Subject: Radio-controlled tracked cargo platform

Hello,

We equip technical schools and rescue training centres. Their crews carry tools and supplies by hand over mud, snow and broken ground. We want a battery-driven, radio-controlled cargo platform on two tracks, with a winch and work lamps at the front. We expect to sell 30 a year.

It must carry 250 kg on a flat deck of at least 500 x 900 mm, no more than 550 mm above the floor, with something to stop crates sliding off sideways. Fully laden it should reach 3 km/h, climb a 25 degree bank and a 150 mm kerb, and keep 150 mm clear under its belly. We need two hours of level driving from a charge. It has to pass 1250 mm gates and stand in a 1900 mm bay, and our trailer takes 300 kg.

The winch should pull 11 kN, with the rope up to 30 degrees to one side. The platform will itself be pulled out by its front with 2.5 kN. People will step on whatever covers the tracks, so allow 1000 N there.

It stands outdoors in the rain. It must stop within a second of losing its radio link, and have an emergency stop within reach from behind and from either side. The schools already own 15 A chargers for 51.2 V lithium iron phosphate batteries. The platform must not be able to drive off while plugged in.

Our aim is a build cost below 9,000 euros. A small steel fabrication workshop will make it. There is no money for moulds or dedicated press tools, and the shop stocks plain sheet only.

Regards

**Design reasoning**

**What the bank and the gate ask for**

The bank sizes the drive. My working figure for the empty platform is 230 kg, but its parts add up to about 262 kg, so I calculate with the heavier one. Laden, that is 512 kg. A 25 degree bank needs 512 x 9.81 x sin 25 = 2.1 kN, and rolling at 10 % of the weight adds about 0.5 kN: 2.6 kN at the tracks.

The gate and the deck height settle the cross-section. The hull is 600 mm wide and stands between the belts. A 255 mm fender on each side brings the width to 1110 mm. The frame's top is at 462 mm, 75 mm above the belts, and battery and electrics lie beneath the deck. Rails 115 mm high, with a second bar low between their posts, hold the crates.

**A belt without a mould**

Thirty machines can't pay for a belt mould, and steel link tracks would add many joints to make and grease. I buy a snowmobile belt, 220 mm wide, with 57 pitches of 50.5 mm. Its windows and steel clips suit a toothed sprocket that the shop can turn and mill from nylon rod. Eleven teeth give a pitch radius of 11 x 50.5 / 2π = 88.4 mm.

**Getting the motors past the winch**

Each track has its own motor, and the platform steers by the difference in their speeds. The simplest drive puts each motor in line with its sprocket. The motor is 275 mm long, though, and would reach inward to about 90 mm from the centre line, where the winch is. At the tail the winch isn't in the way, but in either place its 16:1 gearbox is too fast: 4.8 N m x 16 = 76 N m, or 1.7 kN from both tracks, short of the 2.6 kN.

So the motors lie in the hull behind the winch. Each drives its front sprocket by a 12B-1 chain inside the belt, from 12 to 21 teeth. That makes 28:1 in all and, after losses, 122 N m at each sprocket. The two tracks pull 2 x 122 / 0.0884 = 2.76 kN. At 3000 / 28 = 107 rpm the speed is 107 x 0.5555 m = 59 m/min, or 3.6 km/h. The chain pulls 122 / 0.0639 = 1.9 kN.

The chain wheel is laser-cut from 10 mm wear plate. Four bolts clamp it to the hub through steel sleeves, which drive the nylon. Each sleeve carries 122 / (4 x 0.036) = 850 N over 14 x 52 mm, 1.2 MPa, so no bolt bears on nylon and the key carries no drive torque. The shaft runs in two bought 25 mm flange bearings. The motor's plate slides by 15 mm in slots to set the chain.

**Standing on the whole belt**

Fixed wheels would hang the platform on a few of them over a stone. Each track therefore has two rocking bogies with four wheels each. If they rocked freely, the hull would stand on their pivots, only 480 mm apart. A stop pin keeps each end wheel from rising above level, so the hull stands on the full 780 mm between the end axles. The inner wheels can still rise by 10 degrees.

That takes up belt, so the idler must give. Its fork ends in a 60 mm square stainless ram, which slides in two acetal collars 260 mm apart. A die spring holds it with (203 - 173) x 117 = 3.5 kN and allows 25 mm of recoil. At rated torque the belt pulls 1.38 kN, and its two runs load the ram with about 1.7 times that, 2.3 kN, so the idler stays put. At peak torque it would be 4.7 kN, and the idler may move by (4.7 - 3.5) / 0.117 = 10 mm; whether the belt then skips teeth has to be tested.

At the front the belt rises at about 46 degrees and meets the sprocket some 200 mm above the floor, so a 150 mm kerb strikes the straight ramp. A polyethylene shoe 3 mm behind the clips backs the ramp up to about 140 mm. The edge of a 150 mm kerb strikes just above that, so there the belt bends over the shoe's upper end.

**From the deck to the tracks**

The frame is mostly 20 x 20 x 2 mm S235 tube, sawn and welded. Two cross beams join the hull to the track frames. If they carry everything, each end takes 1.26 kN, 142 mm outside the sill's middle: 178 N m. The frame's own tube would see about 250 MPa, over its yield. Tube of 40 x 40 x 2 mm sees about 60 MPa at its rivet nut holes. Posts stand on the beams directly under the top tubes.

The track plates are 4 mm sheet, laser-cut with slots and holes that place the bars, beams and bulkheads, so the welder needs little jigging. Deck and fenders need grip, and the shop stocks no tread plate. So a tread pattern is embossed in plain sheet on the turret punch with one small tool; the winch wall has it too. The brief rules out dedicated press tools, so a stock tool for it has yet to be found.

The fenders rest on arms of 20 x 30 x 2 mm S355 tube, which reach to the lip. A 1000 N step at the outer edge gives 239 N m at the arm's inner bolt hole, its weakest section: about 275 MPa, which S235 wouldn't stand. The upright behind it would see 1000 N x 265 mm = 265 N m if it took it all. The frame's own tube would see about 370 MPa, so the uprights are solid 20 mm S355 bar: 265 N m / 1333 mm³ = 199 MPa. Three ribs carry each fender's nose.

**A slim nose with 11 kN on it**

The winch bolts through the front wall to an S355 channel, 120 x 50 x 4 mm. Resting only on the corner uprights, it sees 5.5 kN x 196 mm = 1.08 kN m, about 210 MPa at the bolt holes. A brace on each side meets the wall beside the channel and leads the push up to the nose. The front 490 mm of the side members, the bay tube and the fairlead posts are solid 20 mm S355 bar, because the fairlead's side pull bends them. A diagonal in plan would be stiffer, but it would cross the open bay where rope and winch are handled. I kept the bay open, and that limits the side pull. The brief doesn't allow such a limit, so a diagonal must go in on each side, and the fairlead's posts and the bay tube must be stronger, all sized for 11 kN at 30 degrees, though that leaves less room for hands.

**One battery, and rain**

The chargers decide the supply: one 51.2 V, 50 Ah battery. A controller feeds the 12 V winch from it and limits the current to 140 A, and so the pull to 11 kN. A second battery would need a second charger.

The charger's plug bridges two inhibit pins. They keep the coils of contactor and brakes dead, so the brakes stay on, and they hold the winch off. A stop button stands on a shelf at each tail corner and a third on a shelf at one side of the nose, and any one drops the contactor and lets the spring-applied brakes fall in. The nose button's lead is spliced into a tail button's, in series, so the board needs no further plug. The electronics sit on a 5 mm aluminium tray that also cools the controllers. The board's plugs are keyed, and its box is printed, since 30 a year won't pay for a mould. Motor leads stay inside the hull. Winch leads and the nose button's lead leave through glands, and lamp leads run in conduit along the nose. A sponge seal under the deck and sealed seams are to keep rain out.

**Putting it together and keeping it running**

The frame is welded, sealed and coated before anything is bolted on. Winch, lamps and the nose's stop button come first, then the tray, built on the bench, then motors, drive shafts and chains. Ram collars, forks and bogies follow. The belts are worked on with the forks run forward. Battery, fenders and deck close the job. In service, nine bolts free the deck, a hatch in the outer track plate reaches the pinion, and with the belt off, each bogie drops out after two bolts.

**Check against the brief**

- Payload of 250 kg: the beams have margin, about 120 against 235 MPa even if one carried everything; the whole frame is to be tested.
- Deck: size and height met, 554 x 1047 mm against 500 x 900, and about 470 mm high over the tread against 550. Nine bolt heads stand 8 mm above the sheet, so they must be sunk, or the buyer asked whether that is flat enough.
- Crates sliding off sideways: met for crates that stand on the deck. Under the rail alone, those below 87 mm could slip out, so the low bar leaves only 7 mm over the tread.
- Speed: met by calculation, 3.6 against 3 km/h.
- Bank: to be tested, for pull, grip and tipping with a tall load. The pull is 2.76 against 2.6 kN, but the rolling resistance is a guess and the steel still to be added weighs on it.
- Kerb: to be tested, since a 150 mm edge first strikes just above the ramp's shoe. If the belt folds in there, the shoe must reach higher.
- Belly clearance: met, 178 mm under the hull against 150. The soft pull strap on the winch's hook hangs lower, in front of the hull, to about 116 mm at the slant drawn and about 103 mm when it hangs straight; it must be at least 50 mm shorter.
- Two hours: to be tested. With 10 % rolling resistance and 70 % efficiency, 2.56 kWh gives over 3 hours.
- Gate: met, 1110 against 1250 mm. Bay: met, about 1590 mm over the steel and 1720 mm with the rope's parked loop, against 1900.
- Trailer: met on the heavier estimate, 262 against 300 kg; the steel still to be added must stay within the other 38 kg.
- Winch: 11 kN is reached only on the first layer of rope, and the buyer has to say whether that will do; straight ahead it is to be tested. Laden, the platform weighs only 5 kN, so to drag a load that hard it must be anchored, and its tail needs a point for that. The channel holds it in bending, but the rope leaves the drum above the middle of the feet and also twists the channel. That twist has to be worked out, and wall and nose need a proof load. 30 degrees aside is missed at full pull: I estimate that the nose's corners begin to yield. The fairlead's posts pass their yield of 355 MPa: each sees 2.75 kN x 146 mm = 401 N m sideways, or 301 MPa, and the rollers' reach of 56 mm adds 5.5 kN x 56 / 206 = 1.5 kN fore and aft, another 164 MPa. Winding the hook home against the fairlead would also bend it, so a switch at the fairlead must stop the winch before the hook arrives. Where its feeler meets a hook that comes in from the side, and how far the drum runs on, have to be worked out.
- Pulling out with 2.5 kN: to be tested. The loop is S355 and sees about 190 MPa against 355. The front bar sees 1.25 kN x 247 mm = 309 N m, if its welded ends give it no help. A tube with a 3 mm wall would see about 340 MPa against 355, too little margin where people stand near a taut rope. So the front bar is solid S355, with 309 N m / 1333 mm³ = 232 MPa.
- Step on the fenders: to be tested. By calculation, a single arm and its upright hold a step at the outer edge. The top tube holds the upright's head against 265 N m / 0.242 m = 1.1 kN, which gives it at most 124 N m between two deck bearers, about 175 MPa against 235. Arms that ended 80 mm short of the edge would leave 80 N m to the 2 mm sheet and bring a 510 mm width of it to its yield, though the arms stand only 290 mm apart, so they reach to the lip. Between two arms, sheet and lip carry the step, and that has still to be worked out. At the nose the last rib ends 51 mm short of the edge. That leaves 51 N m to the sheet, enough to bring a 325 mm width of it to its yield, though only about 230 mm lie ahead of the first arm that reaches the lip. So the nose arm must reach to the lip too, with a fourth rib on its end. The nose needs the same test.
- Radio loss within a second, and rain: to be tested.
- Emergency stop: met from behind and from both sides near the tail. People guide the rope at the nose, where those two are out of reach and only the transmitter would stop it, so the third button stands at the nose's left. From the right it lies 530 mm inside the frame's edge, across the rope, so that side needs one too.
- Charging: met for the 15 A chargers, with a 20 A socket. Driving off while plugged in isn't ruled out: a broken inhibit lead or a dirty pin would free the coils, so the socket needs a contact in their supply that the plug opens. The schools' chargers don't have the keyed plug that bridges the inhibit pins, so one comes with each platform, to be fitted to the charger's lead.
- Cost: not costed; parts and hours have to be added up against the 9,000 euros. The bought belt, stock tube, self-locating laser-cut plates and embossed plain sheet serve it.

Two more points are open. The chain runs open inside the belt, so mud will wear it, and the slots take up only 12 mm: it needs a case. Dirt in the ram's collars adds friction, which makes the recoil start later, so the ram needs a bellows.

The model that follows doesn't have the nose's diagonals, the stronger fairlead posts and bay tube, the longer nose arms with their fourth rib, the switch at the fairlead, the tail's anchor point, the nose's right stop button or the charge socket's opening contact yet. For the nose, the forces in all its members have to be worked out with the rope 30 degrees to either side, and the diagonals need a way past the lamps' conduits. Each of these changes protects people, so we won't release the platform until all are built in, the other open points above are settled, and every test and proof load in the list above is passed.

design.py (build123d, millimetres) builds the pieces and their assembly, and ends with product, the parts list, where each made piece names the folder of its shop programs. Its other words: bodies: what moves as one, the first standing still; joins: how the copies of a body hold; joints: a tree, each at 0 in the pose drawn; stops: copies that meet at the end of a range; couples: gears, screws, belts and cables; rolls: how it runs on the floor; springs: their two ends; cables: drawn only; order: each copy with the way it comes from, and how far; show: about six seconds of the product at work; along: threaded on before the wire is fixed; carries: the load of its use; yearly: how many are made in a year; spec: the ratings, loads, sizes and flows of such a product; drives: what moves each axis; tools: tool points with their payload. Part 1 of 4:

FILE: design.py
"""Tracked robotic cargo platform: welded tube frame, two chain-driven rubber tracks, winch and lamps.
x runs across, y from the nose to the tail, z up from the floor."""
from collections import defaultdict
from math import acos, atan2, cos, degrees, hypot, pi, radians, sin, tan

from build123d import *
from build123d import SkipClean


# ---------------------------------------------------------------- frame
TUBE, TUBE_WALL, TUBE_R = 20, 2, 3
NOSE_END = 510  # the side members are solid S355 as far as the second upright, for the fairlead's side pull
FRAME_W, FRAME_L, FRAME_TOP = 600, 1500, 462
HULL_FRONT, HULL_BOTTOM = 430, 180
HALF_W = FRAME_W / 2
INNER_W = FRAME_W - 2 * TUBE
SIDE_X = HALF_W - TUBE / 2
SILL_TOP = HULL_BOTTOM + TUBE
TOP_UNDER = FRAME_TOP - TUBE
FRONT_SILL_L = 652
BAY_TUBE_Y = 180
SHEET, THIN = 1.2, 1  # the belly; the hull's other walls
FIT = 0.2  # play a side, where a turned piece passes a cut plate
TUBE_FIT, NOTCH_FIT = 0.5, 1  # play a side, where stock tube lies in a cut hole, and in a sheet's open notches
BRACE_START, BRACE_ANGLE = 6, 26
RAIL_H, RAIL_POSTS, RAIL_PITCH = 115, 4, 350
RAIL_WALL = 1.5  # of the rail bars
LOW_RAIL_GAP = 15  # from the top tube to the low bars, which stop flat crates and let water off the deck
RAIL_L = (RAIL_POSTS - 1) * RAIL_PITCH + TUBE
POST_X, POST_BOTTOM = 103, 256
LOOP_D, LOOP_R, LOOP_TILT, LOOP_LEG, LOOP_SEAT = 14, 43, 27, 2, 8
PLUG_HEAD, PLUG_L = 1.5, 12
ANGLE, ANGLE_WALL = 40, 2.5
CHANNEL_W, CHANNEL_H, CHANNEL_WALL = 120, 50, 4
BEAM, BEAM_WALL, BEAM_R = 40, 2, 4
BEAM_YS = (700, 1020)
BEAM_TOP = SILL_TOP + BEAM
BEAM_HOLES = [(y, SILL_TOP + BEAM / 2 + TUBE_FIT) for y in BEAM_YS]  # the beam rests on the hole's lower edge
TAB_W, TAB_L, TAB_T, TAB_Y, TAB_HOLE = 40, 58, 4, 4, 44
RIVET_NUT_D, RIVET_NUT_L, RIVET_NUT_THREAD = 11, 13, 8  # M8, as set
RIVET_RIM_D = 12  # its small head lies flush in a 90 degree countersink
DRAIN_D, DRAIN_X, DRAIN_YS = 8, 265, (470, 1200, 1460)
CLEAR = {4: 4.5, 8: 9, 10: 11, 16: 17}  # clearance holes by thread

# ---------------------------------------------------------------- tread plate
LENTIL_L, LENTIL_W, LENTIL_H, LENTIL_PITCH = 23, 4, 1.3, 48  # embossed in plain sheet instead of rolled
LENTIL_EDGE = 17
DECK_W, DECK_FRONT, DECK_T = 554, 453, 2.5
DECK_L = FRAME_L - DECK_FRONT
DECK_BOLT_XS = (-240, 0, 240)
DECK_BOLT_YS = (470, 965, 1460)
BAY_L = DECK_BOLT_YS[1] - DECK_BOLT_YS[0] - ANGLE
BAY_YS = [(a + b) / 2 for a, b in zip(DECK_BOLT_YS, DECK_BOLT_YS[1:])]
LEDGE_W, LEDGE_T, RIB_L = 20, 3, 500  # under the deck's long edges, and across the middle of each bay
DECK_FLAT_H, DECK_FLAT_T, DECK_FLAT_L = 15, 3, 440  # on edge at the ribs' ends; they keep the deck down on its seal between the bolts
SEAL_T, SEAL_SQUEEZED, DECK_WASHER_D = 6, 4, 21  # sponge, squeezed by a third: the deck is bolted down on DIN 7349 M8 washers, which the seal holds
DECK_Z = FRAME_TOP + SEAL_SQUEEZED
FENDER_W, FENDER_T, FENDER_BEND_Y, FENDER_REAR = 255, 2, 350, 1445
FENDER_NOSE, FENDER_DROOP, FENDER_LIP, FENDER_R = 98, 18, 25, 2
FENDER_RELIEF, FENDER_MITRE = 2, 4
FENDER_ARM_L, FENDER_ARM_H, FENDER_ARM_YS, FENDER_BOLT_XS = 250, 30, (500, 790, 1080, 1370), (16, 155)
NOSE_ARM_L, FENDER_RIB_XS, FENDER_RIB_T, FENDER_RIB_TIP = 200, (35, 120), 4, 272  # an arm with two ribs, and a third on its end, carries the fender's nose
WALL_T, WALL_BOTTOM, WALL_TOP = 2, 198, 360

# ---------------------------------------------------------------- belt and sprockets (Buran belt: 57 pitches of 50.5)
TRACK_X, BELT_W, BELT_T, BELT_PITCH, BELT_BARS = 432, 220, 8, 50.5, 57
LUG_H, WINDOW_W, CLIP_L, CLIP_T, CLIP_R = 18, 25, 30, 0.8, 3.5
BEAD_W, BEAD_H, FINE_RIBS, FINE_STEPS, FINE_H = 4, 1, range(3, 8), 12, 0.6  # beads along the edges; fine ribs, in steps of a pitch
GUIDE_LUG_U, GUIDE_LUG_H, GUIDE_LUG_ROOT, GUIDE_LUG_TIP = 65, 14, (14, 22), (8, 9)  # tapered both ways
FIRST_BAR = -172  # direction of the foremost tread bar, seen from the drive shaft
TEETH = 11
PITCH_R = TEETH * BELT_PITCH / (2 * pi)
DRIVE_Y, SHAFT_Z = 304, 277
IDLER_Y = 1396
RIM_R, RIM_W, BOSS_D, LIGHT_D, LIGHT_R = 84.3, 40, 100, 22, 65  # the nylon sprocket's rim carries the belt on both sides of its windows
TOOTH_W, TOOTH_TIP_W, TOOTH_TIP_R = 24, 12, 97  # tapered, to find the windows
GAP_FLOOR, GAP_R, FLANK_R, FLANK_ANGLES = 84.4, 4.2, 27, (18, 46)  # a tooth gap, in which a clip rolls in and out with 0.5 to spare
HUB_D, HUB_FLANGE_D, HUB_FLANGE_T, HUB_COLLAR_D, HUB_COLLAR_L, HUB_PCD = 45, 92, 10, 50, 11.5, 72
DOWEL_HOLE, DOWEL_BORE, DOWEL_L, DOWEL_PLAY, NYLON_FLOAT = 14, 8.5, 52, 0.1, 0.2  # steel sleeves take the bolts' clamp and drive the nylon
CHAIN_WHEEL_T, HUB_SHORT = 10, 0.5  # the hub's barrel ends inside the chain wheel, so that the bolts clamp
STACK = CHAIN_WHEEL_T + DOWEL_L
HUB_U = RIM_W / 2 - STACK
HUB_L = STACK + HUB_FLANGE_T + HUB_COLLAR_L
SHAFT_D, JOURNAL_D, SLIP, CENTRE_D = 30, 25, 0.04, 6  # SLIP comes off the shaft
SHAFT_COLLAR_D, SHAFT_COLLAR_L = 36, 7.5  # the hub lies between this collar and a circlip
CIRCLIP_T, GROOVE_D, GROOVE_W = 1.5, 28.6, 1.6  # DIN 471 for a 30 shaft
KEY_W, KEY_H, KEY_SEAT, KEY_HUB, KEY_L, KEY_U = 8, 7, 4, 3.3, 50, 10  # DIN 6885 A; it only turns the shaft in its bearings
UCF_SIDE, UCF_BOLTS, UCF_T, UCF_BOSS_D, UCF_H, UCF_RING_D, UCF_RING_L, UCF_GAP = 95, 70, 14, 68, 27, 34, 34, 2  # UCF205
UCF_SCREW_Z = UCF_GAP + UCF_RING_L - 4.5

# ---------------------------------------------------------------- track frames: u is measured outward from a belt's middle
CHEEK_U, CHEEK_T, CHEEK_H, CHEEK_SLOT = 66, 10, 96, 32
SKIRT = ((DRIVE_Y - 6, 226), (DRIVE_Y - 6, 218))  # shields the chain from the hull's side
PLATE_U, PLATE_T = CHEEK_U + FIT, 4
GEAR_PLAY = 0.7  # a side, of fork and bogies between the welded plates
FORK_U = PLATE_U - GEAR_PLAY
PLATE_FRONT, PLATE_REAR, PLATE_TOP, PLATE_BOTTOM = 365, 1202, 325, 185
PLATE_WINDOWS, PLATE_WINDOW_H = ((761, 56), (866, 90), (965, 54), (1112, 104)), 96  # middle and length; a spanner reaches the tension screw by the first
LUG_FOOT, LUG_TOP, LUG_HEEL, LUG_WINDOW, LUG_WINDOW_UP = 24, 140, 25, (100, 44), 62  # the lugs that carry a bogie and its stop pins
NOSE_CHEEK_L, NOSE_CHEEK_TAIL = 116, 45  # from the shaft to the far end, and its height there
JIG_HOLES, JIG_D = [(72, -18), (72, 18)], 10.2  # two pins through both cheeks and plates hold them in line for welding
SPACER_Y, SPACER_Z = 450, 271
SHOULDER_U = CHEEK_U + UCF_GAP - 1  # clear of the rings, whose set screws locate the shaft
SHAFT_U = CHEEK_U + UCF_GAP + UCF_RING_L
TENSION, TENSION_PITCH = (-80, 20), 2  # travel to slacken and to tighten, M16 screw
BLOCK_W, BLOCK_T, BLOCK_Y, TENSION_SCREW_L = 50, 16, 802, 420
JAM_NUT_T, SCREW_OUT = 8, 18  # ISO 4035 M16, and the screw's end in front of its block
# The idler's fork ends in a square stainless ram. It slides in two acetal collars 260 apart, which hold the idler upright and in line.
RAM, RAM_WALL, RAM_R, RAM_PLAY, RAM_FRONT = 60, 2, 4, 0.3, 890
FORK_BAR_H, FORK_BAR_T, FORK_FRONT, FORK_WINDOW = 70, 12, 1279, (76, 40)  # the window's place and diameter
STEM_D, STEM_BORE, STEM_L, STEM_THREAD = 24, 14, 125, 20  # the tension screw's nut, inside the ram
BULKHEAD_YS, BULKHEAD_T, BULKHEAD_TOP, BULKHEAD_TAB, BULKHEAD_ARCH = (925, 1185), 5, 321, 30, (96, 22)  # they carry the collars, and box the track plates
GUIDE, GUIDE_R, GUIDE_L, GUIDE_FLANGE, GUIDE_SCREWS = 68, 8, 15, (96, 76, 5), (84, 40)  # a collar's spigot and flange
KEEPER_D, KEEPER_L, KEEPER_U = 8, 80, 19  # a spring pin through the ram ends its travel at the rear collar
KEEPER_Y = BULKHEAD_YS[1] + BULKHEAD_T / 2 - GUIDE_L - TENSION[1] - KEEPER_D / 2
# Die spring to ISO 10243, 203 long when free, 117 N/mm: it holds the idler with 3.5 kN, against the 2 kN that a laden track can pull, and with 6.4 kN at the end of its recoil.
SPRING_D, SPRING_BORE, SPRING_L, RECOIL = 50, 25, 173, 25  # the recoil gives 42 of belt
SPRING_SEAT_T, SPRING_STOP_D, SPRING_STOP_WALL = 6, 22, 2
SLIDE_YS, SLIDE_BAR_Z, SLIDE_EAR_R, SLIDE_Z = (740, 1040), 319, 13, 358  # the slide under the top run
# A shoe behind the front ramp takes a kerb, so that the belt's guide lugs stay 22 off the plates. Places are down the ramp, and inside its pitch line.
RAMP_MIDDLE, RAMP_FACE, RAMP_HALF, RAMP_BACK, RAMP_LEAD = 146, 7, 70, 42, 10
RAMP_BAR_D, RAMP_BAR_HALF, RAMP_BAR_IN, RAMP_EDGE = 20, 25, 55, 12  # the two bars that carry it, and the plate round them
RAMP_WINDOW_IN, RAMP_WINDOW_D = 88, 42

# ---------------------------------------------------------------- bogies
WHEEL_D, WHEEL_W, WHEEL_U, WHEEL_HUB_D = 134, 27, 73, 76
TYRE_SQUEEZE = 0.5  # under the empty platform's weight
WHEEL_Z = LUG_H + BELT_T + WHEEL_D / 2 - TYRE_SQUEEZE
BOGIE_YS, BOGIE_HALF, PIVOT_Z = (610, 1090), 150, 105
# A stop keeps each end wheel from rising, so the hull stands on all 780 of the belt and the loop can't slacken.
# The inner wheels can rise, which takes 18 more belt for each bogie; the idler's recoil gives it.
BOGIE_ROCK = 10
ARM_U, ARM_T, ARM_END_R, ARM_HORN, ARM_WAIST = 52, 5, 22, (104, 52), (60, 33)
STOP_SEAT_R = 10  # wider than the stop pin, which bears at its bottom
ARM_WINDOWS = ((52, -1, 44), (106, 3, 38))  # place and diameter
AXLE_D, AXLE_SEAT_D, WHEEL_BEARING_Z, WHEEL_BEARING_W = 25, 20, 7, 14  # bearing 6204
WAIST_D, WAIST_US, WAIST_RAMP = 19, (13, 47), 4  # the axle is relieved between shoe and arms
AXLE_SHOULDER_U = WHEEL_U + WHEEL_BEARING_Z
AXLE_U = AXLE_SHOULDER_U + WHEEL_BEARING_W - 0.5
WASHER_D, WASHER_T = 25, 4  # DIN 7349 M10, bears on the inner ring
PIN_D, BUSH_L, BUSH_FLANGE_T, BUSH_PRESS, BUSH_PLAY = 20, 25, 4, 0.1, 0.3
PIN_BOLT_HOLE = 10.5  # ISO 273 fine; an M10 in each end clamps the pin between the track plates, so that both lugs take the bogie's side load
SLEEVE_D, SLEEVE_BORE, SLEEVE_U = 34, 25, PLATE_U - GEAR_PLAY - BUSH_FLANGE_T
STOP_D, STOP_R, STOP_ANGLE, SPIGOT_D, SPIGOT_L = 16, 100, 30, 12, 3  # the stop pins' shoulders and spigots also locate the outer plate
SHOE_W, SHOE_HALF, SHOE_RAMP, SHOE_Z = 20, 180, 20, 38  # a plastic shoe over the row of clips, between each bogie's wheels
SHOE_GRIP, SHOE_SCREW_THREAD, SHOE_THREAD, SHOE_HOLE, SHOE_COUNTERBORE = 20, 11, 16, 8.5, 14  # for shoulder screws ISO 7379 8 x 20, M6
END_THREAD, END_DRILL_D, END_DRILL_DEPTH = 28, 8.5, 32  # M10 in the ends of axles and pins
END_POINT = END_DRILL_D / 2 / tan(radians(70))
EDGE = 1  # lead-in chamfer

# ---------------------------------------------------------------- gear motors and chains (12B-1 to ISO 606)
MOTOR_Y, MOTOR_Z, MOTOR_D = 583, 265, 120
MOTOR_L, MOTOR_PILOT, MOTOR_PCD, MOTOR_SHAFT_D, MOTOR_SHAFT_L, MOTOR_SHOULDER_D = 275, 70, 100, 25, 54, 32
MOTOR_OUTLET, MOTOR_OUTLET_R = 240, 68
MOTOR_SLIDE = (-3, 12)  # to fit the chain, and to take up 2.7 % of wear
SLIDE_L, SLIDE_MIDDLE = MOTOR_SLIDE[1] - MOTOR_SLIDE[0], MOTOR_Y + sum(MOTOR_SLIDE) / 2
MOTOR_PLATE, MOTOR_PLATE_T, MOTOR_PLATE_CORNER = (156, 96), 8, 22  # the motor sits on it, and it slides on the inner track plate
MOTOR_CLAMPS, HEAD_SLOT, HUB_SLOT = (132, 30), 15, 56  # its four bolts stand clear of chain and pinion
MOTOR_U = -PLATE_U - PLATE_T - MOTOR_PLATE_T
JACK, JACK_OFF, JACK_L = (30, 30), 18, 55  # lug, and its screw that sets the chain's tension
JACK_Y = MOTOR_Y - MOTOR_PLATE[0] / 2 + MOTOR_SLIDE[0] - 4
HATCH, HATCH_LAP = (170, 90), 14  # to the pinion and the motor's bolts
HATCH_SCREWS = [(s * (HATCH[0] + HATCH_LAP) / 2, 0) for s in (-1, 1)]
COLLAR_D, COLLAR_BORE, COLLAR_T = 132, 117, 3  # stretched over the motor, and slides with it
CHAIN_PITCH, ROLLER_D, CHAIN_INNER, CHAIN_W, CHAIN_H, CHAIN_LINKS = 19.05, 12.07, 11.68, 25.5, 16.1, 46
CHAIN_U = HUB_U + CHAIN_WHEEL_T / 2
PINION_TEETH, CHAIN_WHEEL_TEETH = 12, 21  # 1.9 kN and 21.5 MPa in the joints at rated torque; 7.6 times safe at peak
ROLLER_SEAT_R, ROLLER_SEAT_ANGLE, CHAIN_FLANK_R, CHAIN_TIP, CHAIN_BEVEL = 6.2, 126, 40, 4, 1.5  # tooth form
PINION_W, PINION_L, PINION_HUB_D, PINION_SCREW_Z = 11.1, 35, 52, -18

# ---------------------------------------------------------------- winch, fairlead, lamps
WINCH_Z, WINCH_FOOT, WINCH_FEET = 284, 68, (168, 76)
WALL_FACE = HULL_FRONT - WALL_T
WINCH_Y = WALL_FACE - WINCH_FOOT
WINCH_FRAME_X, WINCH_FRAME_T, WINCH_ROD_D, WINCH_ROD_Y, WINCH_ROD_Z = 76, 16, 12, -50, 66
WINCH_GEAR_D, WINCH_MOTOR_D, WINCH_LEVER_X, WINCH_BUTTON_X = 128, 104, 126, -168
WINCH_STUD_XS, WINCH_STUD_Y, WINCH_STUD_TOP = (-150, -120), -14, 62
WINCH_SCREWS = ((-190, 208, WINCH_MOTOR_D), (147, 180, WINCH_GEAR_D))  # small screw heads: x, direction, and the diameter they stand on
ROPE_D, ROPE_PACK_R = 7, 40
FAIRLEAD_Z, FAIRLEAD_GAP, FAIRLEAD_T = 296, 76, 4
UPRIGHT_ROLLER_D, UPRIGHT_ROLLER_X, UPRIGHT_ROLLER_Y = 28, 80, -46
LEVEL_ROLLER_D, LEVEL_ROLLER_L, LEVEL_ROLLER_Y, LEVEL_ROLLER_Z, ROLLER_PIN_D = 26, 152, -18, 19.5, 10
HOOK_X, HOOK_BEND_R, HOOK_D, HOOK_PIN_Y, HOOK_PIN_D, STRAP_W = 26, 19, 14, -66, 10, 18
LAMP_W, LAMP_H, LAMP_X, LAMP_FRONT, LEDS, LED_PITCH = 155, 38, 199, -14, 6, 20.5
LAMP_Z = TOP_UNDER - TAB_T - LAMP_H / 2
LENS_W, LENS_H, LENS_T, LAMP_RECESS = 139, 27, 2, 11
LAMP_FLUTES, LAMP_RIB_PITCH, LAMP_RIB_L = 18, 2, 2.5
CONDUIT_D, CONDUIT_Y, CONDUIT_Z, TIE_XS = 14, 420, 444, (-105, 40, 185)
GLANDS, GLAND_HOLE = ((125, 388), (155, 377), (-246, 374)), 16.5  # M16; two for the winch, and one for the nose's stop button
ELBOW_Z, ELBOW_XS, ELBOW_REACH, ELBOW_LEANS = 388, (-192, -222), 30, (48, 124)

# ---------------------------------------------------------------- electrics, under the deck and at the tail
TRAY_W, TRAY_T, TRAY_BOLT_X = 510, 5, 130
TRAY_Y, TRAY_L = sum(BEAM_YS) / 2, BEAM_YS[1] - BEAM_YS[0] + BEAM
TRAY_TOP = BEAM_TOP + TRAY_T
EAR_T = 5
BATTERY, BATTERY_Y, BATTERY_EARS_Y, BATTERY_STUD_X, BATTERY_STUD_Z = (442, 240, 205), 1200, 80, 110, 150
BATTERY_Z = HULL_BOTTOM + ANGLE
BOARD, BOARD_HOLES, BOARD_Z = (128, 84, 1.6), (118, 48), 9
BOX, BOX_WALL, LID_T, BOX_POSTS = (150, 108, 48), 2.4, 3, (139, 97)
REAR_ROW, FRONT_ROW, VH_PITCH = 33, -35, 3.96
POWER_D, PHASES_D, SUPPLY_D, PAIR_D, WIRE_D, CORE_D = 9, 12, 6, 5, 4, 2.2  # cables
# The board's keyed plugs, no two alike: x, row, the height at which its leads begin, and each lead's offset and diameter
PLUGS = {
    "supply": (-55, REAR_ROW, 14, [(0, SUPPLY_D)]),
    "lamps": (-38, REAR_ROW, 16, [(-VH_PITCH, PAIR_D), (VH_PITCH, PAIR_D)]),
    "stop buttons": (-15, REAR_ROW, 16, [(-1.5 * VH_PITCH, PAIR_D), (1.5 * VH_PITCH, PAIR_D)]),
    "main contactor": (4, REAR_ROW, 16, [(0, PAIR_D)]),
    "brakes": (25, REAR_ROW, 16, [(-2 * VH_PITCH, PAIR_D), (2 * VH_PITCH, PAIR_D)]),
    "winch": (48, REAR_ROW, 16, [(0, PAIR_D)]),
    "left controller": (-40, FRONT_ROW, 10, [(0, WIRE_D)]),
    "receiver": (-10, FRONT_ROW, 10, [(0, WIRE_D)]),
    "charger inhibit": (14, FRONT_ROW, 10, [(0, WIRE_D)]),
    "right controller": (40, FRONT_ROW, 10, [(0, WIRE_D)]),
}
LEAD_PLAY, SADDLE_L, TIE_SLOT = 0.25, 9, (4, 2)
RAIL_VOLTS = 13.8
BOARD_LOADS = {"lamps": 5.3, "main contactor": 40, "left brake": 12, "right brake": 12, "winch in": 1000, "winch out": 1000}  # ohms
# what stands on the tray: middle, and its M4 holes about that middle
ON_TRAY = {
    "Motor controller": ([(-200, 815), (200, 815)], [(x, y) for x in (-35, 35) for y in (-86, 86)]),
    "Winch controller": ([(0, 738)], [(x, y) for x in (-86, 86) for y in (-15, 15)]),
    "Control box": ([(-58, 868)], [(x * (BOX[0] / 2 + 8), 0) for x in (-1, 1)]),
    "Winch fuse": ([(95, 850)], [(-42, 0), (42, 0)]),
    "Converter": ([(-198, 985)], [(-46, 0), (46, 0)]),
    "Main fuse": ([(62, 990)], [(-42, 0), (42, 0)]),
    "Main contactor": ([(200, 985)], [(-42, 0), (42, 0)]),
    "Converter fuse": ([(205, 932)], [(-25, 0), (25, 0)]),
    "Charge fuse": ([(97, 922)], [(-25, 0), (25, 0)]),
    "Charge diode": ([(97, 890)], [(-25, 0), (25, 0)]),
    "Receiver": ([(-55, 992)], [(-34, 0), (34, 0)]),
}
CLIP_YS, CLIP_ZS = FENDER_ARM_YS[2:], {-1: (345,), 1: (345, 365, 385, 405)}  # cable clips on the uprights
RECESS, RECESS_Z, RECESS_R = (220, 96, 45), 362, 1.6  # in the rear wall; nothing in it stands out
RECESS_Y = FRAME_L + THIN - RECESS[2]
IN_RECESS, PANEL_D = {"Isolator": 50, "Charge socket": -50}, 22  # x of what sits in the recess; the thread of all panel units
# A shelf at each tail corner holds a stop button, which is struck from above, and an antenna, which stands clear of the steel
SHELF_X, SHELF_TOP, SHELF, SHELF_HOLE_Y = 264, 428, (88, 58, 34), 33  # width, depth and height
SHELF_T, SHELF_R, SHELF_CORNER = 3, 3, 12
NOSE_SHELF = (100, 60)  # in the corner of bay tube and nose bar, for a third stop button
ON_SHELF, WHIP_D, WHIP_H = {"Stop button": -24, "Antenna": 24}, 8, 140  # places, outward from the shelf's middle
TAIL_GLAND_X, TAIL_GLAND_Z = 190, CLIP_ZS[-1][0]  # each has a twin insert, for the leads of one shelf

X, Y, Z = Vector(1, 0, 0), Vector(0, 1, 0), Vector(0, 0, 1)
ON = (Align.CENTER, Align.CENTER, Align.MIN)
UNDER = (Align.CENTER, Align.CENTER, Align.MAX)
SIDES = {-1: "left", 1: "right"}


def polar(r, angle, about=(0, 0)):
    return about[0] + r * cos(radians(angle)), about[1] + r * sin(radians(angle))


def corners(size):
    return [(a * size[0] / 2, b * size[1] / 2) for a in (-1, 1) for b in (-1, 1)]


def square(side):
    return corners((side, side))


def ring_of_four(d):
    return [polar(d / 2, 45 + 90 * k) for k in range(4)]


def turned(profile):
    """A solid of revolution about Z, from (radius, z) corners."""
    with BuildPart() as part:
        with BuildSketch(Plane.XZ):
            Polygon(*profile, align=None)
        revolve(axis=Axis.Z)
    return part.part


# ================================================================ the loops of belt and chain
def loop(circles):
    """A taut loop, clockwise round (y, z, radius): for each circle, the directions in which it runs on and off."""
    off = []
    for (y0, z0, r0), (y1, z1, r1) in zip(circles, circles[1:] + circles[:1]):
        off.append(degrees(atan2(z1 - z0, y1 - y0) + acos((r0 - r1) / hypot(y1 - y0, z1 - z0))))
    return [(c, off[k - 1], off[k - 1] - (off[k - 1] - off[k]) % 360) for k, c in enumerate(circles)]


def stations(path, count, first, girths=None):
    """Evenly spaced places on a loop, as (y, z, outward direction, circle or None); the first lies on circle 0.
    girths: the length of chain that goes once round each circle."""
    runs, girths = [], girths or [2 * pi * c[2] for c, _, _ in path]
    for k, (c, on, off) in enumerate(path):
        after, start, _ = path[(k + 1) % len(path)]
        a, b = Vector(polar(c[2], off, c)), Vector(polar(after[2], start, after))
        runs.append((girths[k] * (on - off) / 360, lambda t, c=c, on=on, off=off, k=k: (*polar(c[2], on + (off - on) * t, c), on + (off - on) * t, k)))
        runs.append(((b - a).length, lambda t, a=a, b=b, off=off: (a.X + (b.X - a.X) * t, a.Y + (b.Y - a.Y) * t, off, None)))
    total, found = sum(length for length, _ in runs), []
    for n in range(count):
        s = (girths[0] * ((path[0][1] - first) % 360) / 360 + n * total / count) % total
        for length, at in runs:
            if s <= length:
                found.append(at(s / length))
                break
            s -= length
    return found


def band(path, thickness):
    """The side view of a band that follows a loop."""
    with BuildSketch() as sketch:
        for grow, mode in ((thickness / 2, Mode.ADD), (-thickness / 2, Mode.SUBTRACT)):
            with BuildLine():
                for k, (c, on, off) in enumerate(path):
                    after, start, _ = path[(k + 1) % len(path)]
                    ThreePointArc(*(polar(c[2] + grow, a, c) for a in (on, (on + off) / 2, off)))
                    Line(polar(c[2] + grow, off, c), polar(after[2] + grow, start, after))
            make_face(mode=mode)
    return sketch.sketch


def chain_r(teeth):
    return CHAIN_PITCH / 2 / sin(pi / teeth)


def phase(places, circle):
    """The direction of a tread bar or chain roller that lies on that circle of its loop."""
    return next(angle for _, _, angle, k in places if k == circle)


WHEEL_PITCH_R = (WHEEL_D + BELT_T) / 2 - TYRE_SQUEEZE
BELT_PATH = loop([(DRIVE_Y, SHAFT_Z, PITCH_R), (IDLER_Y, SHAFT_Z, PITCH_R),
                  (BOGIE_YS[1] + BOGIE_HALF, WHEEL_Z, WHEEL_PITCH_R), (BOGIE_YS[0] - BOGIE_HALF, WHEEL_Z, WHEEL_PITCH_R)])
BARS = stations(BELT_PATH, BELT_BARS, FIRST_BAR)
SPROCKET_SPIN = [phase(BARS, k) for k in (0, 1)]
CHAIN_PATH = loop([(DRIVE_Y, SHAFT_Z, chain_r(CHAIN_WHEEL_TEETH)), (MOTOR_Y, MOTOR_Z, chain_r(PINION_TEETH))])
ROLLERS = stations(CHAIN_PATH, CHAIN_LINKS, SPROCKET_SPIN[0], [teeth * CHAIN_PITCH for teeth in (CHAIN_WHEEL_TEETH, PINION_TEETH)])
BAR_PLANES = [Plane((0, y, z), x_dir=X, z_dir=(0, *polar(1, angle))) for y, z, angle, _ in BARS]
RAMP_ANGLE = BELT_PATH[0][1]  # the way that the front ramp faces


def on_ramp(along, inside):
    """A place in y and z: so far down from the middle of the ramp's shoe, and so far inside the belt's pitch line."""
    return polar(RAMP_MIDDLE + along, RAMP_ANGLE + 90, polar(PITCH_R - inside, RAMP_ANGLE, (DRIVE_Y, SHAFT_Z)))


RAMP_BARS = [on_ramp(s * RAMP_BAR_HALF, RAMP_BAR_IN) for s in SIDES]


# ================================================================ sawn pieces, along Z from 0
def rivet_hole(depth):
    """The countersunk hole for a rivet nut, from z = 0 downward."""
    r, rim = RIVET_NUT_D / 2, RIVET_RIM_D / 2
    return turned([(0, 0), (rim, 0), (r, r - rim), (r, -depth), (0, -depth)])


def tube(length, rivet_nuts=(), side=TUBE, wall=TUBE_WALL, r=TUBE_R, height=None):
    """Square or oblong tube, with holes for rivet nuts in its wall toward +Y."""
    height = height or side
    with BuildPart() as part:
        with BuildSketch():
            RectangleRounded(side, height, r)
            RectangleRounded(side - 2 * wall, height - 2 * wall, r - wall, mode=Mode.SUBTRACT)
        extrude(amount=length)
        for z in rivet_nuts:
            add(Plane((0, height / 2, z), z_dir=Y) * rivet_hole(2 * wall), mode=Mode.SUBTRACT)
    return part.part


def flat_bar(width, thickness, length, holes=(), hole_d=0):
    """Solid bar, with holes through its thickness at those distances along it."""
    with BuildPart() as part:
        Box(width, thickness, length, align=ON)
        for z in holes:
            with Locations((0, 0, z)):
                Cylinder(hole_d / 2, 2 * thickness, rotation=(90, 0, 0), mode=Mode.SUBTRACT)
    return part.part


def make_front_bar():  # solid, since it takes the pull of the tow loop
    return flat_bar(TUBE, TUBE, FRAME_W)


def make_nose_bar():  # butt-welded to the top tube, and ground flush; it is solid
    return flat_bar(TUBE, TUBE, NOSE_END - TUBE)


def make_top_tube():
    return tube(FRAME_L - NOSE_END)


def make_bay_tube():  # solid, since it carries the fairlead
    return flat_bar(TUBE, TUBE, INNER_W)


def make_cross_tube():
    return tube(INNER_W)


def make_front_sill():
    return tube(FRONT_SILL_L)


def make_side_sill():
    return tube(FRAME_L - HULL_FRONT - TUBE)


def make_upright():  # solid, since a step on a fender's edge bends it
    return flat_bar(TUBE, TUBE, TOP_UNDER - SILL_TOP)


def make_beam_post():  # leads the deck's load straight into a cross beam
    return tube(TOP_UNDER - BEAM_TOP)


def make_nose_stay():
    return tube(TRACK_X - PLATE_U - PLATE_T - HALF_W)


def make_tail_stay():  # leads the idler's side loads from the rear bulkhead into the sill
    return tube(TRACK_X - PLATE_U - PLATE_T - INNER_W / 2)


def make_rail_post():
    return tube(RAIL_H - TUBE)


def make_rail_bar():
    return tube(RAIL_L, wall=RAIL_WALL)


def make_low_rail():  # between two rail posts
    return tube(RAIL_PITCH - TUBE, wall=RAIL_WALL)


def make_fairlead_post():  # solid, so that the fairlead's bolt can be drawn tight
    return flat_bar(TUBE, TUBE, TOP_UNDER - POST_BOTTOM, [FAIRLEAD_Z - POST_BOTTOM], CLEAR[10])


def make_fender_arm():
    return tube(FENDER_ARM_L, FENDER_BOLT_XS, height=FENDER_ARM_H)


def make_nose_arm():
    return tube(NOSE_ARM_L, height=FENDER_ARM_H)


def make_deck_flat():
    return flat_bar(DECK_FLAT_T, DECK_FLAT_H, DECK_FLAT_L)


def make_deck_ledge():
    return flat_bar(LEDGE_W, LEDGE_T, BAY_L)


def make_deck_rib():
    return tube(RIB_L)


# The brace's middle line starts on the nose bar's underside and ends on the winch plate.
BRACE_Y = BRACE_START + TUBE / 2 / sin(radians(BRACE_ANGLE))
BRACE_L = (WALL_FACE - BRACE_Y) / cos(radians(BRACE_ANGLE))
BRACE_TOP_RUN = TUBE / 2 / tan(radians(BRACE_ANGLE))
BRACE_FOOT_RUN = TUBE / 2 * tan(radians(BRACE_ANGLE))


def make_nose_brace():
    half = TUBE / 2
    with BuildPart() as part:
        with Locations((0, 0, -2 * BRACE_TOP_RUN)):
            add(tube(BRACE_L + 4 * BRACE_TOP_RUN))
        with BuildSketch(Plane.XZ):
            Polygon((-2 * half, -2 * BRACE_TOP_RUN), (2 * half, 2 * BRACE_TOP_RUN),
                    (2 * half, BRACE_L - 2 * BRACE_FOOT_RUN), (-2 * half, BRACE_L + 2 * BRACE_FOOT_RUN), align=None)
        extrude(amount=TUBE, both=True, mode=Mode.INTERSECT)
    return part.part


BEAM_L = 2 * (TRACK_X + PLATE_U)


def make_cross_beam():
    return tube(BEAM_L, [BEAM_L / 2 + s * TRAY_BOLT_X for s in SIDES], BEAM, BEAM_WALL, BEAM_R)


def make_plate_spacer():
    return tube(2 * PLATE_U, side=BEAM, wall=BEAM_WALL, r=BEAM_R)


def make_bearer():  # angle with holes for three rivet nuts in its level leg
    with BuildPart() as part:
        with BuildSketch():
            Polygon((0, 0), (ANGLE, 0), (ANGLE, ANGLE_WALL), (ANGLE_WALL, ANGLE_WALL), (ANGLE_WALL, ANGLE), (0, ANGLE), align=None)
        extrude(amount=INNER_W)
        add([Plane((ANGLE / 2, 0, INNER_W / 2 + x), z_dir=-Y) * rivet_hole(2 * ANGLE_WALL) for x in DECK_BOLT_XS], mode=Mode.SUBTRACT)
    return part.part


WINCH_BOLTS = [(a * WINCH_FEET[0] / 2, b * WINCH_FEET[1] / 2) for a in (-1, 1) for b in (-1, 1)]


def make_winch_channel():  # leads the rope's pull into the corner uprights
    with BuildPart() as part:
        with BuildSketch():
            Rectangle(CHANNEL_W, CHANNEL_H, align=(Align.CENTER, Align.MIN))
            with Locations((0, CHANNEL_WALL)):
                Rectangle(CHANNEL_W - 2 * CHANNEL_WALL, CHANNEL_H, align=(Align.CENTER, Align.MIN), mode=Mode.SUBTRACT)
        extrude(amount=INNER_W)
        with Locations(*[(b, 0, INNER_W / 2 + a) for a, b in WINCH_BOLTS]):
            Cylinder(CLEAR[10] / 2, 4 * CHANNEL_WALL, rotation=(90, 0, 0), mode=Mode.SUBTRACT)
    return part.part


def make_tension_block():
    return flat_bar(BLOCK_W, BLOCK_T, 2 * PLATE_U, [PLATE_U], CLEAR[16])


def make_fork_bar():
    return flat_bar(FORK_BAR_H, FORK_BAR_T, 2 * (FORK_U - CHEEK_T))


def make_fork_ram():  # covers the recoil spring's seat and the tension screw's thread
    with BuildPart() as part:
        add(tube(FORK_FRONT - RAM_FRONT, side=RAM, wall=RAM_WALL, r=RAM_R))
        with Locations((KEEPER_U, 0, KEEPER_Y - RAM_FRONT)):
            Cylinder(KEEPER_D / 2, 2 * RAM, rotation=(90, 0, 0), mode=Mode.SUBTRACT)
    return part.part


def make_fork_stem():  # tapped M16 at z = 0, and opened up behind that for the screw's end
    r, clear = STEM_D / 2, CLEAR[16] / 2
    return turned([(8, 0), (r, 0), (r, STEM_L), (clear, STEM_L), (clear, STEM_THREAD), (8, STEM_THREAD - 0.3)])


def make_spring_stop():  # guides the spring, and meets the tension block at the end of the recoil
    with BuildPart() as part:
        with BuildSketch():
            Circle(SPRING_STOP_D / 2)
            Circle(SPRING_STOP_D / 2 - SPRING_STOP_WALL, mode=Mode.SUBTRACT)
        extrude(amount=SPRING_L - RECOIL)
    return part.part


def make_tow_loop():  # its ends are notched over the front bar's lower edge
    with BuildPart() as part:
        with BuildLine():
            Line((-LOOP_R, -LOOP_SEAT), (-LOOP_R, LOOP_LEG))
            ThreePointArc((-LOOP_R, LOOP_LEG), (0, LOOP_LEG + LOOP_R), (LOOP_R, LOOP_LEG))
            Line((LOOP_R, LOOP_LEG), (LOOP_R, -LOOP_SEAT))
        with BuildSketch(Plane((-LOOP_R, -LOOP_SEAT, 0), z_dir=Y)):
            Circle(LOOP_D / 2)
        sweep()
        with Locations(Rot(X=LOOP_TILT)):
            Box(4 * LOOP_R, TUBE, TUBE, align=(Align.CENTER, Align.MAX, Align.MIN), mode=Mode.SUBTRACT)
    return part.part


# ================================================================ laser-cut pieces, flat on XY
def make_belly_sheet():
    with BuildPart() as part:
        with BuildSketch():
            RectangleRounded(FRAME_W - 2 * TUBE_R, FRAME_L - HULL_FRONT - 2 * TUBE_R, 2)
            with Locations(*[(s * DRAIN_X, y - (HULL_FRONT + FRAME_L) / 2) for s in SIDES for y in DRAIN_YS]):
                Circle(DRAIN_D / 2, mode=Mode.SUBTRACT)
        extrude(amount=SHEET)
    return part.part


def make_side_sheet():  # drawn in y and z; its holes and notches place the beams, arms and stays
    with BuildPart() as part:
        with BuildSketch():
            with Locations((HULL_FRONT + TUBE_R, HULL_BOTTOM + TUBE_R)):
                Rectangle(FRAME_L - HULL_FRONT - 2 * TUBE_R, TOP_UNDER - HULL_BOTTOM - TUBE_R, align=Align.MIN)
            with Locations((HULL_FRONT, SILL_TOP)):
                Rectangle(2 * (TUBE + NOTCH_FIT), 2 * (TUBE + NOTCH_FIT), mode=Mode.SUBTRACT)
            with Locations(*[(y, TOP_UNDER) for y in (HULL_FRONT + TUBE / 2, *FENDER_ARM_YS)]):
                Rectangle(TUBE + 2 * NOTCH_FIT, 2 * (FENDER_ARM_H + NOTCH_FIT), mode=Mode.SUBTRACT)
            with Locations((BULKHEAD_YS[1], SILL_TOP + TUBE / 2 + TUBE_FIT)):
                RectangleRounded(TUBE + 2 * TUBE_FIT, TUBE + 2 * TUBE_FIT, TUBE_R, mode=Mode.SUBTRACT)
            with Locations(*BEAM_HOLES):
                RectangleRounded(BEAM + 2 * TUBE_FIT, BEAM + 2 * TUBE_FIT, BEAM_R, mode=Mode.SUBTRACT)
            with Locations((SLIDE_MIDDLE, MOTOR_Z)):
                SlotCenterToCenter(SLIDE_L, MOTOR_D + 3, mode=Mode.SUBTRACT)
        extrude(amount=THIN)
    return part.part


def make_rear_sheet():  # drawn in x and z
    with BuildPart() as part:
        with BuildSketch():
            with Locations((0, (HULL_BOTTOM + FRAME_TOP) / 2)):
                RectangleRounded(FRAME_W - 2 * TUBE_R, FRAME_TOP - HULL_BOTTOM - 2 * TUBE_R, 2)
            with Locations((0, RECESS_Z + TUBE_FIT)):
                Rectangle(RECESS[0] + 2 * TUBE_FIT, RECESS[1] + 2 * TUBE_FIT, mode=Mode.SUBTRACT)
            with Locations(*[(s * TAIL_GLAND_X, TAIL_GLAND_Z) for s in SIDES]):
                Circle(GLAND_HOLE / 2, mode=Mode.SUBTRACT)
        extrude(amount=THIN)
    return part.part


RECESS_FLOOR = [size - 2 * (RECESS_R + THIN) for size in RECESS[:2]]
PANEL_HOLE = PANEL_D + 0.5


def make_switch_recess():  # a folded pan; its corners are closed with seam sealer
    t, depth = THIN, RECESS[2]
    with BuildPart() as part:
        for plane, w, length in ((Plane.XZ, RECESS[0] / 2, RECESS_FLOOR[1]), (Plane.YZ, RECESS[1] / 2, RECESS_FLOOR[0])):
            with BuildSketch(plane):
                Polygon((-w, 0), (w, 0), (w, depth), (w - t, depth), (w - t, t), (t - w, t), (t - w, depth), (-w, depth), align=None)
                fillet([v for v in vertices() if abs(v.Y - t) < 0.01], RECESS_R)
                fillet([v for v in vertices() if abs(v.Y) < 0.01], RECESS_R + t)
            extrude(amount=length / 2, both=True)
        with Locations(*[(x, 0) for x in IN_RECESS.values()]):
            Cylinder(PANEL_HOLE / 2, 4 * t, mode=Mode.SUBTRACT)
    return part.part


SHELF_HOLES = [(x, SHELF_HOLE_Y) for x in ON_SHELF.values()]


def make_tail_shelf():  # its upright leg lies on y = 0
    t, (width, depth, height) = SHELF_T, SHELF
    with BuildPart() as part:
        with BuildSketch(Plane.YZ):
            Polygon((0, 0), (depth, 0), (depth, t), (t, t), (t, height), (0, height), align=None)
            fillet([v for v in vertices() if abs(v.X - t) + abs(v.Y - t) < 0.01], SHELF_R)
            fillet([v for v in vertices() if abs(v.X) + abs(v.Y) < 0.01], SHELF_R + t)
        extrude(amount=width / 2, both=True)
        fillet(part.edges().filter_by(Axis.Z).group_by(Axis.Y)[-1], SHELF_CORNER)
        with Locations(*SHELF_HOLES):
            Cylinder(PANEL_HOLE / 2, 4 * t, mode=Mode.SUBTRACT)
    return part.part


def make_nose_shelf():  # its free corner is rounded
    with BuildPart() as part:
        with BuildSketch():
            Rectangle(*NOSE_SHELF)
            fillet(vertices().group_by(Axis.Y)[0].sort_by(Axis.X)[-1], SHELF_CORNER)
            Circle(PANEL_HOLE / 2, mode=Mode.SUBTRACT)
        extrude(amount=SHELF_T)
    return part.part


WALL_BUSHES = [*GLANDS, *((x, ELBOW_Z) for x in ELBOW_XS)]


def make_front_sheet():  # drawn in x and z
    with BuildPart() as part:
        with BuildSketch():
            with Locations((0, WALL_TOP)):
                Rectangle(FRAME_W - 2 * TUBE_R, TOP_UNDER - WALL_TOP, align=(Align.CENTER, Align.MIN))
                Rectangle(INNER_W - 2, TOP_UNDER + TUBE / 2 + 4 - WALL_TOP, align=(Align.CENTER, Align.MIN))
            with Locations(*WALL_BUSHES):
                Circle(GLAND_HOLE / 2, mode=Mode.SUBTRACT)
        extrude(amount=THIN)
    return part.part


def make_lamp_tab():
    with BuildPart() as part:
        with BuildSketch():
            RectangleRounded(TAB_W, TAB_L, 3, align=(Align.CENTER, Align.MIN))
            with Locations((0, TAB_HOLE)):
                Circle(CLEAR[8] / 2, mode=Mode.SUBTRACT)
        extrude(amount=TAB_T)
    return part.part


def fender_rib(root):
    """Drawn in y and z, as far back as y = root; its top edge follows the fender's underside."""
    bottom = TOP_UNDER - FENDER_ARM_H
    knee = FENDER_BEND_Y - FENDER_R * tan(radians(FENDER_DROOP / 2))
    with BuildPart() as part:
        with BuildSketch():
            Polygon((FENDER_RIB_TIP, bottom), (root, bottom), (root, TOP_UNDER), (knee, TOP_UNDER),
                    (FENDER_RIB_TIP, TOP_UNDER - (knee - FENDER_RIB_TIP) * tan(radians(FENDER_DROOP))), align=None)
            fillet([v for v in vertices() if abs(v.X - knee) < 0.01], 10 * FENDER_R)
        extrude(amount=FENDER_RIB_T)
    return part.part


def make_fender_rib():
    return fender_rib(HULL_FRONT)


def make_fender_end_rib():  # caps the nose arm, so that its section stays square
    return fender_rib(HULL_FRONT + TUBE)


def stop_places(end):
    """The stop pins of the front (-1) or rear (1) bogie, in y and z: the one that holds it level, then the one that ends its rock."""
    pivot = (BOGIE_YS[end > 0], PIVOT_Z)
    return [polar(STOP_R, 90 - end * (90 - STOP_ANGLE), pivot), polar(STOP_R, 90 + end * (90 - STOP_ANGLE - BOGIE_ROCK), pivot)]

def track_plate(inner):
    """Drawn in y and z: lugs for the ramp's shoe and the bogies, slots for the bulkheads' tabs, and the slots of the motor plate or a window to reach them."""
    lug = PLATE_BOTTOM - PIVOT_Z
    upper, lower = (on_ramp(s * (RAMP_BAR_HALF + RAMP_EDGE), RAMP_BAR_IN - RAMP_EDGE) for s in SIDES)
    with BuildPart() as part:
        with BuildSketch():
            Polygon((PLATE_FRONT, SKIRT[0][1]), *(SKIRT if inner else [upper]), lower, (BOGIE_YS[0] - LUG_TOP, PLATE_BOTTOM), (PLATE_REAR, PLATE_BOTTOM),
                    (PLATE_REAR, PLATE_TOP), (PLATE_FRONT, PLATE_TOP), align=None)
            with Locations((BOGIE_YS[0], PIVOT_Z)):
                Polygon((-LUG_FOOT, -LUG_FOOT), (LUG_FOOT, -LUG_FOOT), (LUG_TOP, lug), (-LUG_TOP, lug), align=None)
            with Locations((BOGIE_YS[1], PIVOT_Z)):
                Polygon((-LUG_FOOT, -LUG_FOOT), (LUG_FOOT, -LUG_FOOT), (PLATE_REAR - BOGIE_YS[1], lug - LUG_HEEL), (PLATE_REAR - BOGIE_YS[1], lug), (-LUG_TOP, lug), align=None)
            fillet(vertices().group_by(Axis.Y)[0], 20)
            fillet([v for v in vertices() if v.X <= BOGIE_YS[0] - LUG_TOP + 0.01 and v.Y <= PLATE_BOTTOM + 0.01], RAMP_EDGE - 2)
            with Locations(*[(y, SLIDE_BAR_Z) for y in SLIDE_YS]):
                Circle(SLIDE_EAR_R)
            with Locations(*[(y, PIVOT_Z) for y in BOGIE_YS]):
                Circle(PIN_BOLT_HOLE / 2, mode=Mode.SUBTRACT)
                with Locations((0, LUG_WINDOW_UP)):
                    SlotOverall(*LUG_WINDOW, mode=Mode.SUBTRACT)
            with Locations(*stop_places(-1), *stop_places(1), *RAMP_BARS, *[(y, SLIDE_BAR_Z) for y in SLIDE_YS]):
                Circle((SPIGOT_D + FIT) / 2, mode=Mode.SUBTRACT)
            with Locations(*[(DRIVE_Y + a, SHAFT_Z + b) for a, b in JIG_HOLES]):
                Circle(JIG_D / 2, mode=Mode.SUBTRACT)
            with Locations(on_ramp(0, RAMP_WINDOW_IN)):
                Circle(RAMP_WINDOW_D / 2, mode=Mode.SUBTRACT)
            for y, length in PLATE_WINDOWS:
                with Locations((y, (PLATE_TOP + PLATE_BOTTOM) / 2)):
                    RectangleRounded(length, PLATE_WINDOW_H, 20, mode=Mode.SUBTRACT)
            with Locations(*[(y, SHAFT_Z) for y in BULKHEAD_YS]):
                Rectangle(BULKHEAD_T + 2 * FIT, BULKHEAD_TAB + 2 * FIT, mode=Mode.SUBTRACT)
            if inner:
                with Locations(*BEAM_HOLES):
                    RectangleRounded(BEAM + 2 * TUBE_FIT, BEAM + 2 * TUBE_FIT, BEAM_R, mode=Mode.SUBTRACT)
                with Locations((SLIDE_MIDDLE, MOTOR_Z)):
                    SlotCenterToCenter(SLIDE_L, HUB_SLOT, mode=Mode.SUBTRACT)
                    with Locations(*ring_of_four(MOTOR_PCD)):
                        SlotCenterToCenter(SLIDE_L, HEAD_SLOT, mode=Mode.SUBTRACT)
                    with Locations(*corners(MOTOR_CLAMPS)):
                        SlotCenterToCenter(SLIDE_L, CLEAR[8], mode=Mode.SUBTRACT)
            else:
                with Locations((SLIDE_MIDDLE, MOTOR_Z)):
                    RectangleRounded(*HATCH, 12, mode=Mode.SUBTRACT)
                    with Locations(*HATCH_SCREWS):
                        Circle(2, mode=Mode.SUBTRACT)
        extrude(amount=PLATE_T)
    return part.part


def make_inner_track_plate():
    return track_plate(True)


def make_outer_track_plate():
    return track_plate(False)


def make_ram_bulkhead():  # drawn about the ram's axis; tapped M4 for its collar
    bottom = SILL_TOP - SHAFT_Z
    with BuildPart() as part:
        with BuildSketch():
            with Locations((0, bottom)):
                Rectangle(2 * PLATE_U, BULKHEAD_TOP - SILL_TOP, align=(Align.CENTER, Align.MIN))
                RectangleRounded(BULKHEAD_ARCH[0], 2 * BULKHEAD_ARCH[1], 20, mode=Mode.SUBTRACT)
            Rectangle(2 * (PLATE_U + SPIGOT_L), BULKHEAD_TAB)
            RectangleRounded(GUIDE + FIT, GUIDE + FIT, GUIDE_R, mode=Mode.SUBTRACT)
            with Locations(*corners(GUIDE_SCREWS)):
                Circle(2, mode=Mode.SUBTRACT)
        extrude(amount=BULKHEAD_T)
    return part.part


def make_hatch_cover():  # keeps hands off the pinion
    with BuildPart() as part:
        with BuildSketch():
            RectangleRounded(HATCH[0] + 2 * HATCH_LAP, HATCH[1] + HATCH_LAP, 10)
            with Locations(*HATCH_SCREWS):
                Circle(CLEAR[4] / 2, mode=Mode.SUBTRACT)
        extrude(amount=THIN)
    return part.part


def make_motor_plate():  # tapped M8 for its clamp bolts
    with BuildPart() as part:
        with BuildSketch():
            Rectangle(*MOTOR_PLATE)
            chamfer(vertices(), MOTOR_PLATE_CORNER)
            Circle(MOTOR_PILOT / 2 + FIT, mode=Mode.SUBTRACT)
            with Locations(*ring_of_four(MOTOR_PCD)):
                Circle(CLEAR[8] / 2, mode=Mode.SUBTRACT)
            with Locations(*corners(MOTOR_CLAMPS)):
                Circle(4, mode=Mode.SUBTRACT)
        extrude(amount=MOTOR_PLATE_T)
    return part.part


def make_jack_lug():  # tapped M8
    with BuildPart() as part:
        with BuildSketch():
            Rectangle(*JACK, align=(Align.MIN, Align.CENTER))
            with Locations((JACK_OFF, 0)):
                Circle(4, mode=Mode.SUBTRACT)
        extrude(amount=CHEEK_T)
    return part.part


def cheek(length, tail, holes, hole_d):
    """Carries a UCF205 on four M10, and tapers to a tail; the shaft slides in through the slot, which opens toward -X."""
    half = CHEEK_H / 2
    side = [(0, half), (half, half), (2 * half, tail / 2), (length, tail / 2)]
    with BuildPart() as part:
        with BuildSketch():
            RectangleRounded(CHEEK_H, CHEEK_H, 13)
            Polygon(*[(x, -y) for x, y in side], *reversed(side), align=None)
            with Locations((-half, 0)):
                SlotCenterToCenter(CHEEK_H, CHEEK_SLOT, mode=Mode.SUBTRACT)
            chamfer([v for v in vertices().group_by(Axis.X)[0] if abs(v.Y) < CHEEK_SLOT], 3)
            with Locations(*square(UCF_BOLTS)):
                Circle(5, mode=Mode.SUBTRACT)
            with Locations(*holes):
                Circle(hole_d / 2, mode=Mode.SUBTRACT)
        extrude(amount=CHEEK_T)
    return part.part


def make_nose_cheek():
    return cheek(NOSE_CHEEK_L, NOSE_CHEEK_TAIL, JIG_HOLES, JIG_D)


def make_fork_cheek():
    return cheek(IDLER_Y - FORK_FRONT, FORK_BAR_H, [(FORK_WINDOW[0], 0)], FORK_WINDOW[1])


def make_spring_seat():
    with BuildPart() as part:
        with BuildSketch():
            Circle(SPRING_D / 2)
            Circle(CLEAR[16] / 2, mode=Mode.SUBTRACT)
        extrude(amount=SPRING_SEAT_T)
    return part.part


def make_bogie_arm():  # each horn has a seat for a stop pin
    ends = [(s * BOGIE_HALF, WHEEL_Z - PIVOT_Z) for s in SIDES]
    with BuildPart() as part:
        with BuildSketch():
            with BuildLine():
                Polyline((BOGIE_HALF, ends[0][1] - ARM_END_R), (-BOGIE_HALF, ends[0][1] - ARM_END_R))
                for s, end in zip(SIDES, ends):
                    top = polar(ARM_END_R, 90 - s * 38, end)
                    ThreePointArc((end[0], end[1] - ARM_END_R), (end[0] + s * ARM_END_R, end[1]), top)
                    Polyline(top, (s * ARM_HORN[0], ARM_HORN[1]), (s * ARM_WAIST[0], ARM_WAIST[1]))
                Line((-ARM_WAIST[0], ARM_WAIST[1]), ARM_WAIST)
            make_face()
            seat = polar(STOP_SEAT_R - STOP_D / 2, STOP_ANGLE + 90, polar(STOP_R, STOP_ANGLE))
            with Locations(*[(s * seat[0], seat[1]) for s in SIDES]):
                Circle(STOP_SEAT_R, mode=Mode.SUBTRACT)
            Circle(SLEEVE_D / 2 + FIT, mode=Mode.SUBTRACT)
            with Locations(*ends):
                Circle(AXLE_D / 2 + FIT, mode=Mode.SUBTRACT)
            for x, y, d in ARM_WINDOWS:
                with Locations((-x, y), (x, y)):
                    Circle(d / 2, mode=Mode.SUBTRACT)
        extrude(amount=ARM_T)
    return part.part


def make_motor_collar():  # covers the side sheet's slot wherever the motor stands
    with BuildPart() as part:
        with BuildSketch():
            SlotCenterToCenter(2 * SLIDE_L, COLLAR_D)
            Circle(COLLAR_BORE / 2, mode=Mode.SUBTRACT)
        extrude(amount=COLLAR_T)
    return part.part


TRAY_BOLTS = [(s * TRAY_BOLT_X, y - TRAY_Y) for s in SIDES for y in BEAM_YS]
TRAY_TAPS = [(x + a, y + b - TRAY_Y) for places, holes in ON_TRAY.values() for x, y in places for a, b in holes]


def make_tray():  # heat sink of the controllers
    with BuildPart() as part:
        with BuildSketch():
            RectangleRounded(TRAY_W, TRAY_L, 10)
            with Locations(Vector(ON_TRAY["Control box"][0][0]) - Y * TRAY_Y):
                RectangleRounded(BOX[0] - 12, BOX[1] - 12, 10, mode=Mode.SUBTRACT)
            with Locations(*TRAY_BOLTS):
                Circle(CLEAR[8] / 2, mode=Mode.SUBTRACT)
            with Locations(*TRAY_TAPS):
                Circle(2, mode=Mode.SUBTRACT)
        extrude(amount=TRAY_T)
    return part.part


# ================================================================ tread plate
def lentils(x0, x1, y0, y1, keep_off=(), edge=LENTIL_EDGE):
    """The crossed pattern, centred in a field, as (x, y, angle); keep_off lists (x, y, distance)."""
    step = LENTIL_PITCH / 2
    nx, ny = (int((b - a - 2 * edge) / step) + 1 for a, b in ((x0, x1), (y0, y1)))
    grid = [((x0 + x1) / 2 + (i - (nx - 1) / 2) * step, (y0 + y1) / 2 + (j - (ny - 1) / 2) * step, 45 if j % 2 else 135)
            for j in range(ny) for i in range(nx) if (i + j) % 2 == 0]

    def gap(x, y, angle, a, b):
        along = max(-LENTIL_L / 2, min(LENTIL_L / 2, (a - x) * cos(radians(angle)) + (b - y) * sin(radians(angle))))
        return hypot(*(p - q for p, q in zip(polar(along, angle, (x, y)), (a, b))))

    return [p for p in grid if all(gap(*p, a, b) > d for a, b, d in keep_off)]


def embossed(plain, thickness, places):
    """Raises a lentil at each place on the sheet's top, hollow from its underside."""
    with BuildPart() as lentil:
        with BuildSketch():
            SlotOverall(LENTIL_L + 2 * LENTIL_H, LENTIL_W + 2 * LENTIL_H)
        extrude(amount=LENTIL_H, taper=45)
    with BuildPart() as part, SkipClean():
        add(plain)
        add([place * Pos(Z=thickness) * lentil.part for place in places], clean=False)
        add([place * lentil.part for place in places], mode=Mode.SUBTRACT, clean=False)
    return part.part


def tread_plate(width, length, thickness, holes, hole_d, pattern):
    with BuildPart() as part:
        with BuildSketch():
            Rectangle(width, length, align=(Align.CENTER, Align.MIN))
            with Locations(*holes):
                Circle(hole_d / 2, mode=Mode.SUBTRACT)
        extrude(amount=thickness)
    return embossed(part.part, thickness, [Location((x, y, 0), (0, 0, a)) for x, y, a in pattern])


DECK_HOLES = [(x, y - DECK_FRONT) for x in DECK_BOLT_XS for y in DECK_BOLT_YS]
DECK_LENTILS = lentils(-DECK_W / 2, DECK_W / 2, 0, DECK_L, [(*p, 12) for p in DECK_HOLES])
WALL_HOLES = [(x, WINCH_Z + z - WALL_BOTTOM) for x, z in WINCH_BOLTS]
WALL_LENTILS = [(x, y, a) for x, y, a in lentils(-HALF_W, HALF_W, 0, WALL_TOP - WALL_BOTTOM, edge=20)
                if abs(abs(x) - WINCH_FEET[0] / 2) > 21 and abs(x) < HALF_W - TUBE - 12]


def make_deck():
    return tread_plate(DECK_W, DECK_L, DECK_T, DECK_HOLES, CLEAR[8], DECK_LENTILS)
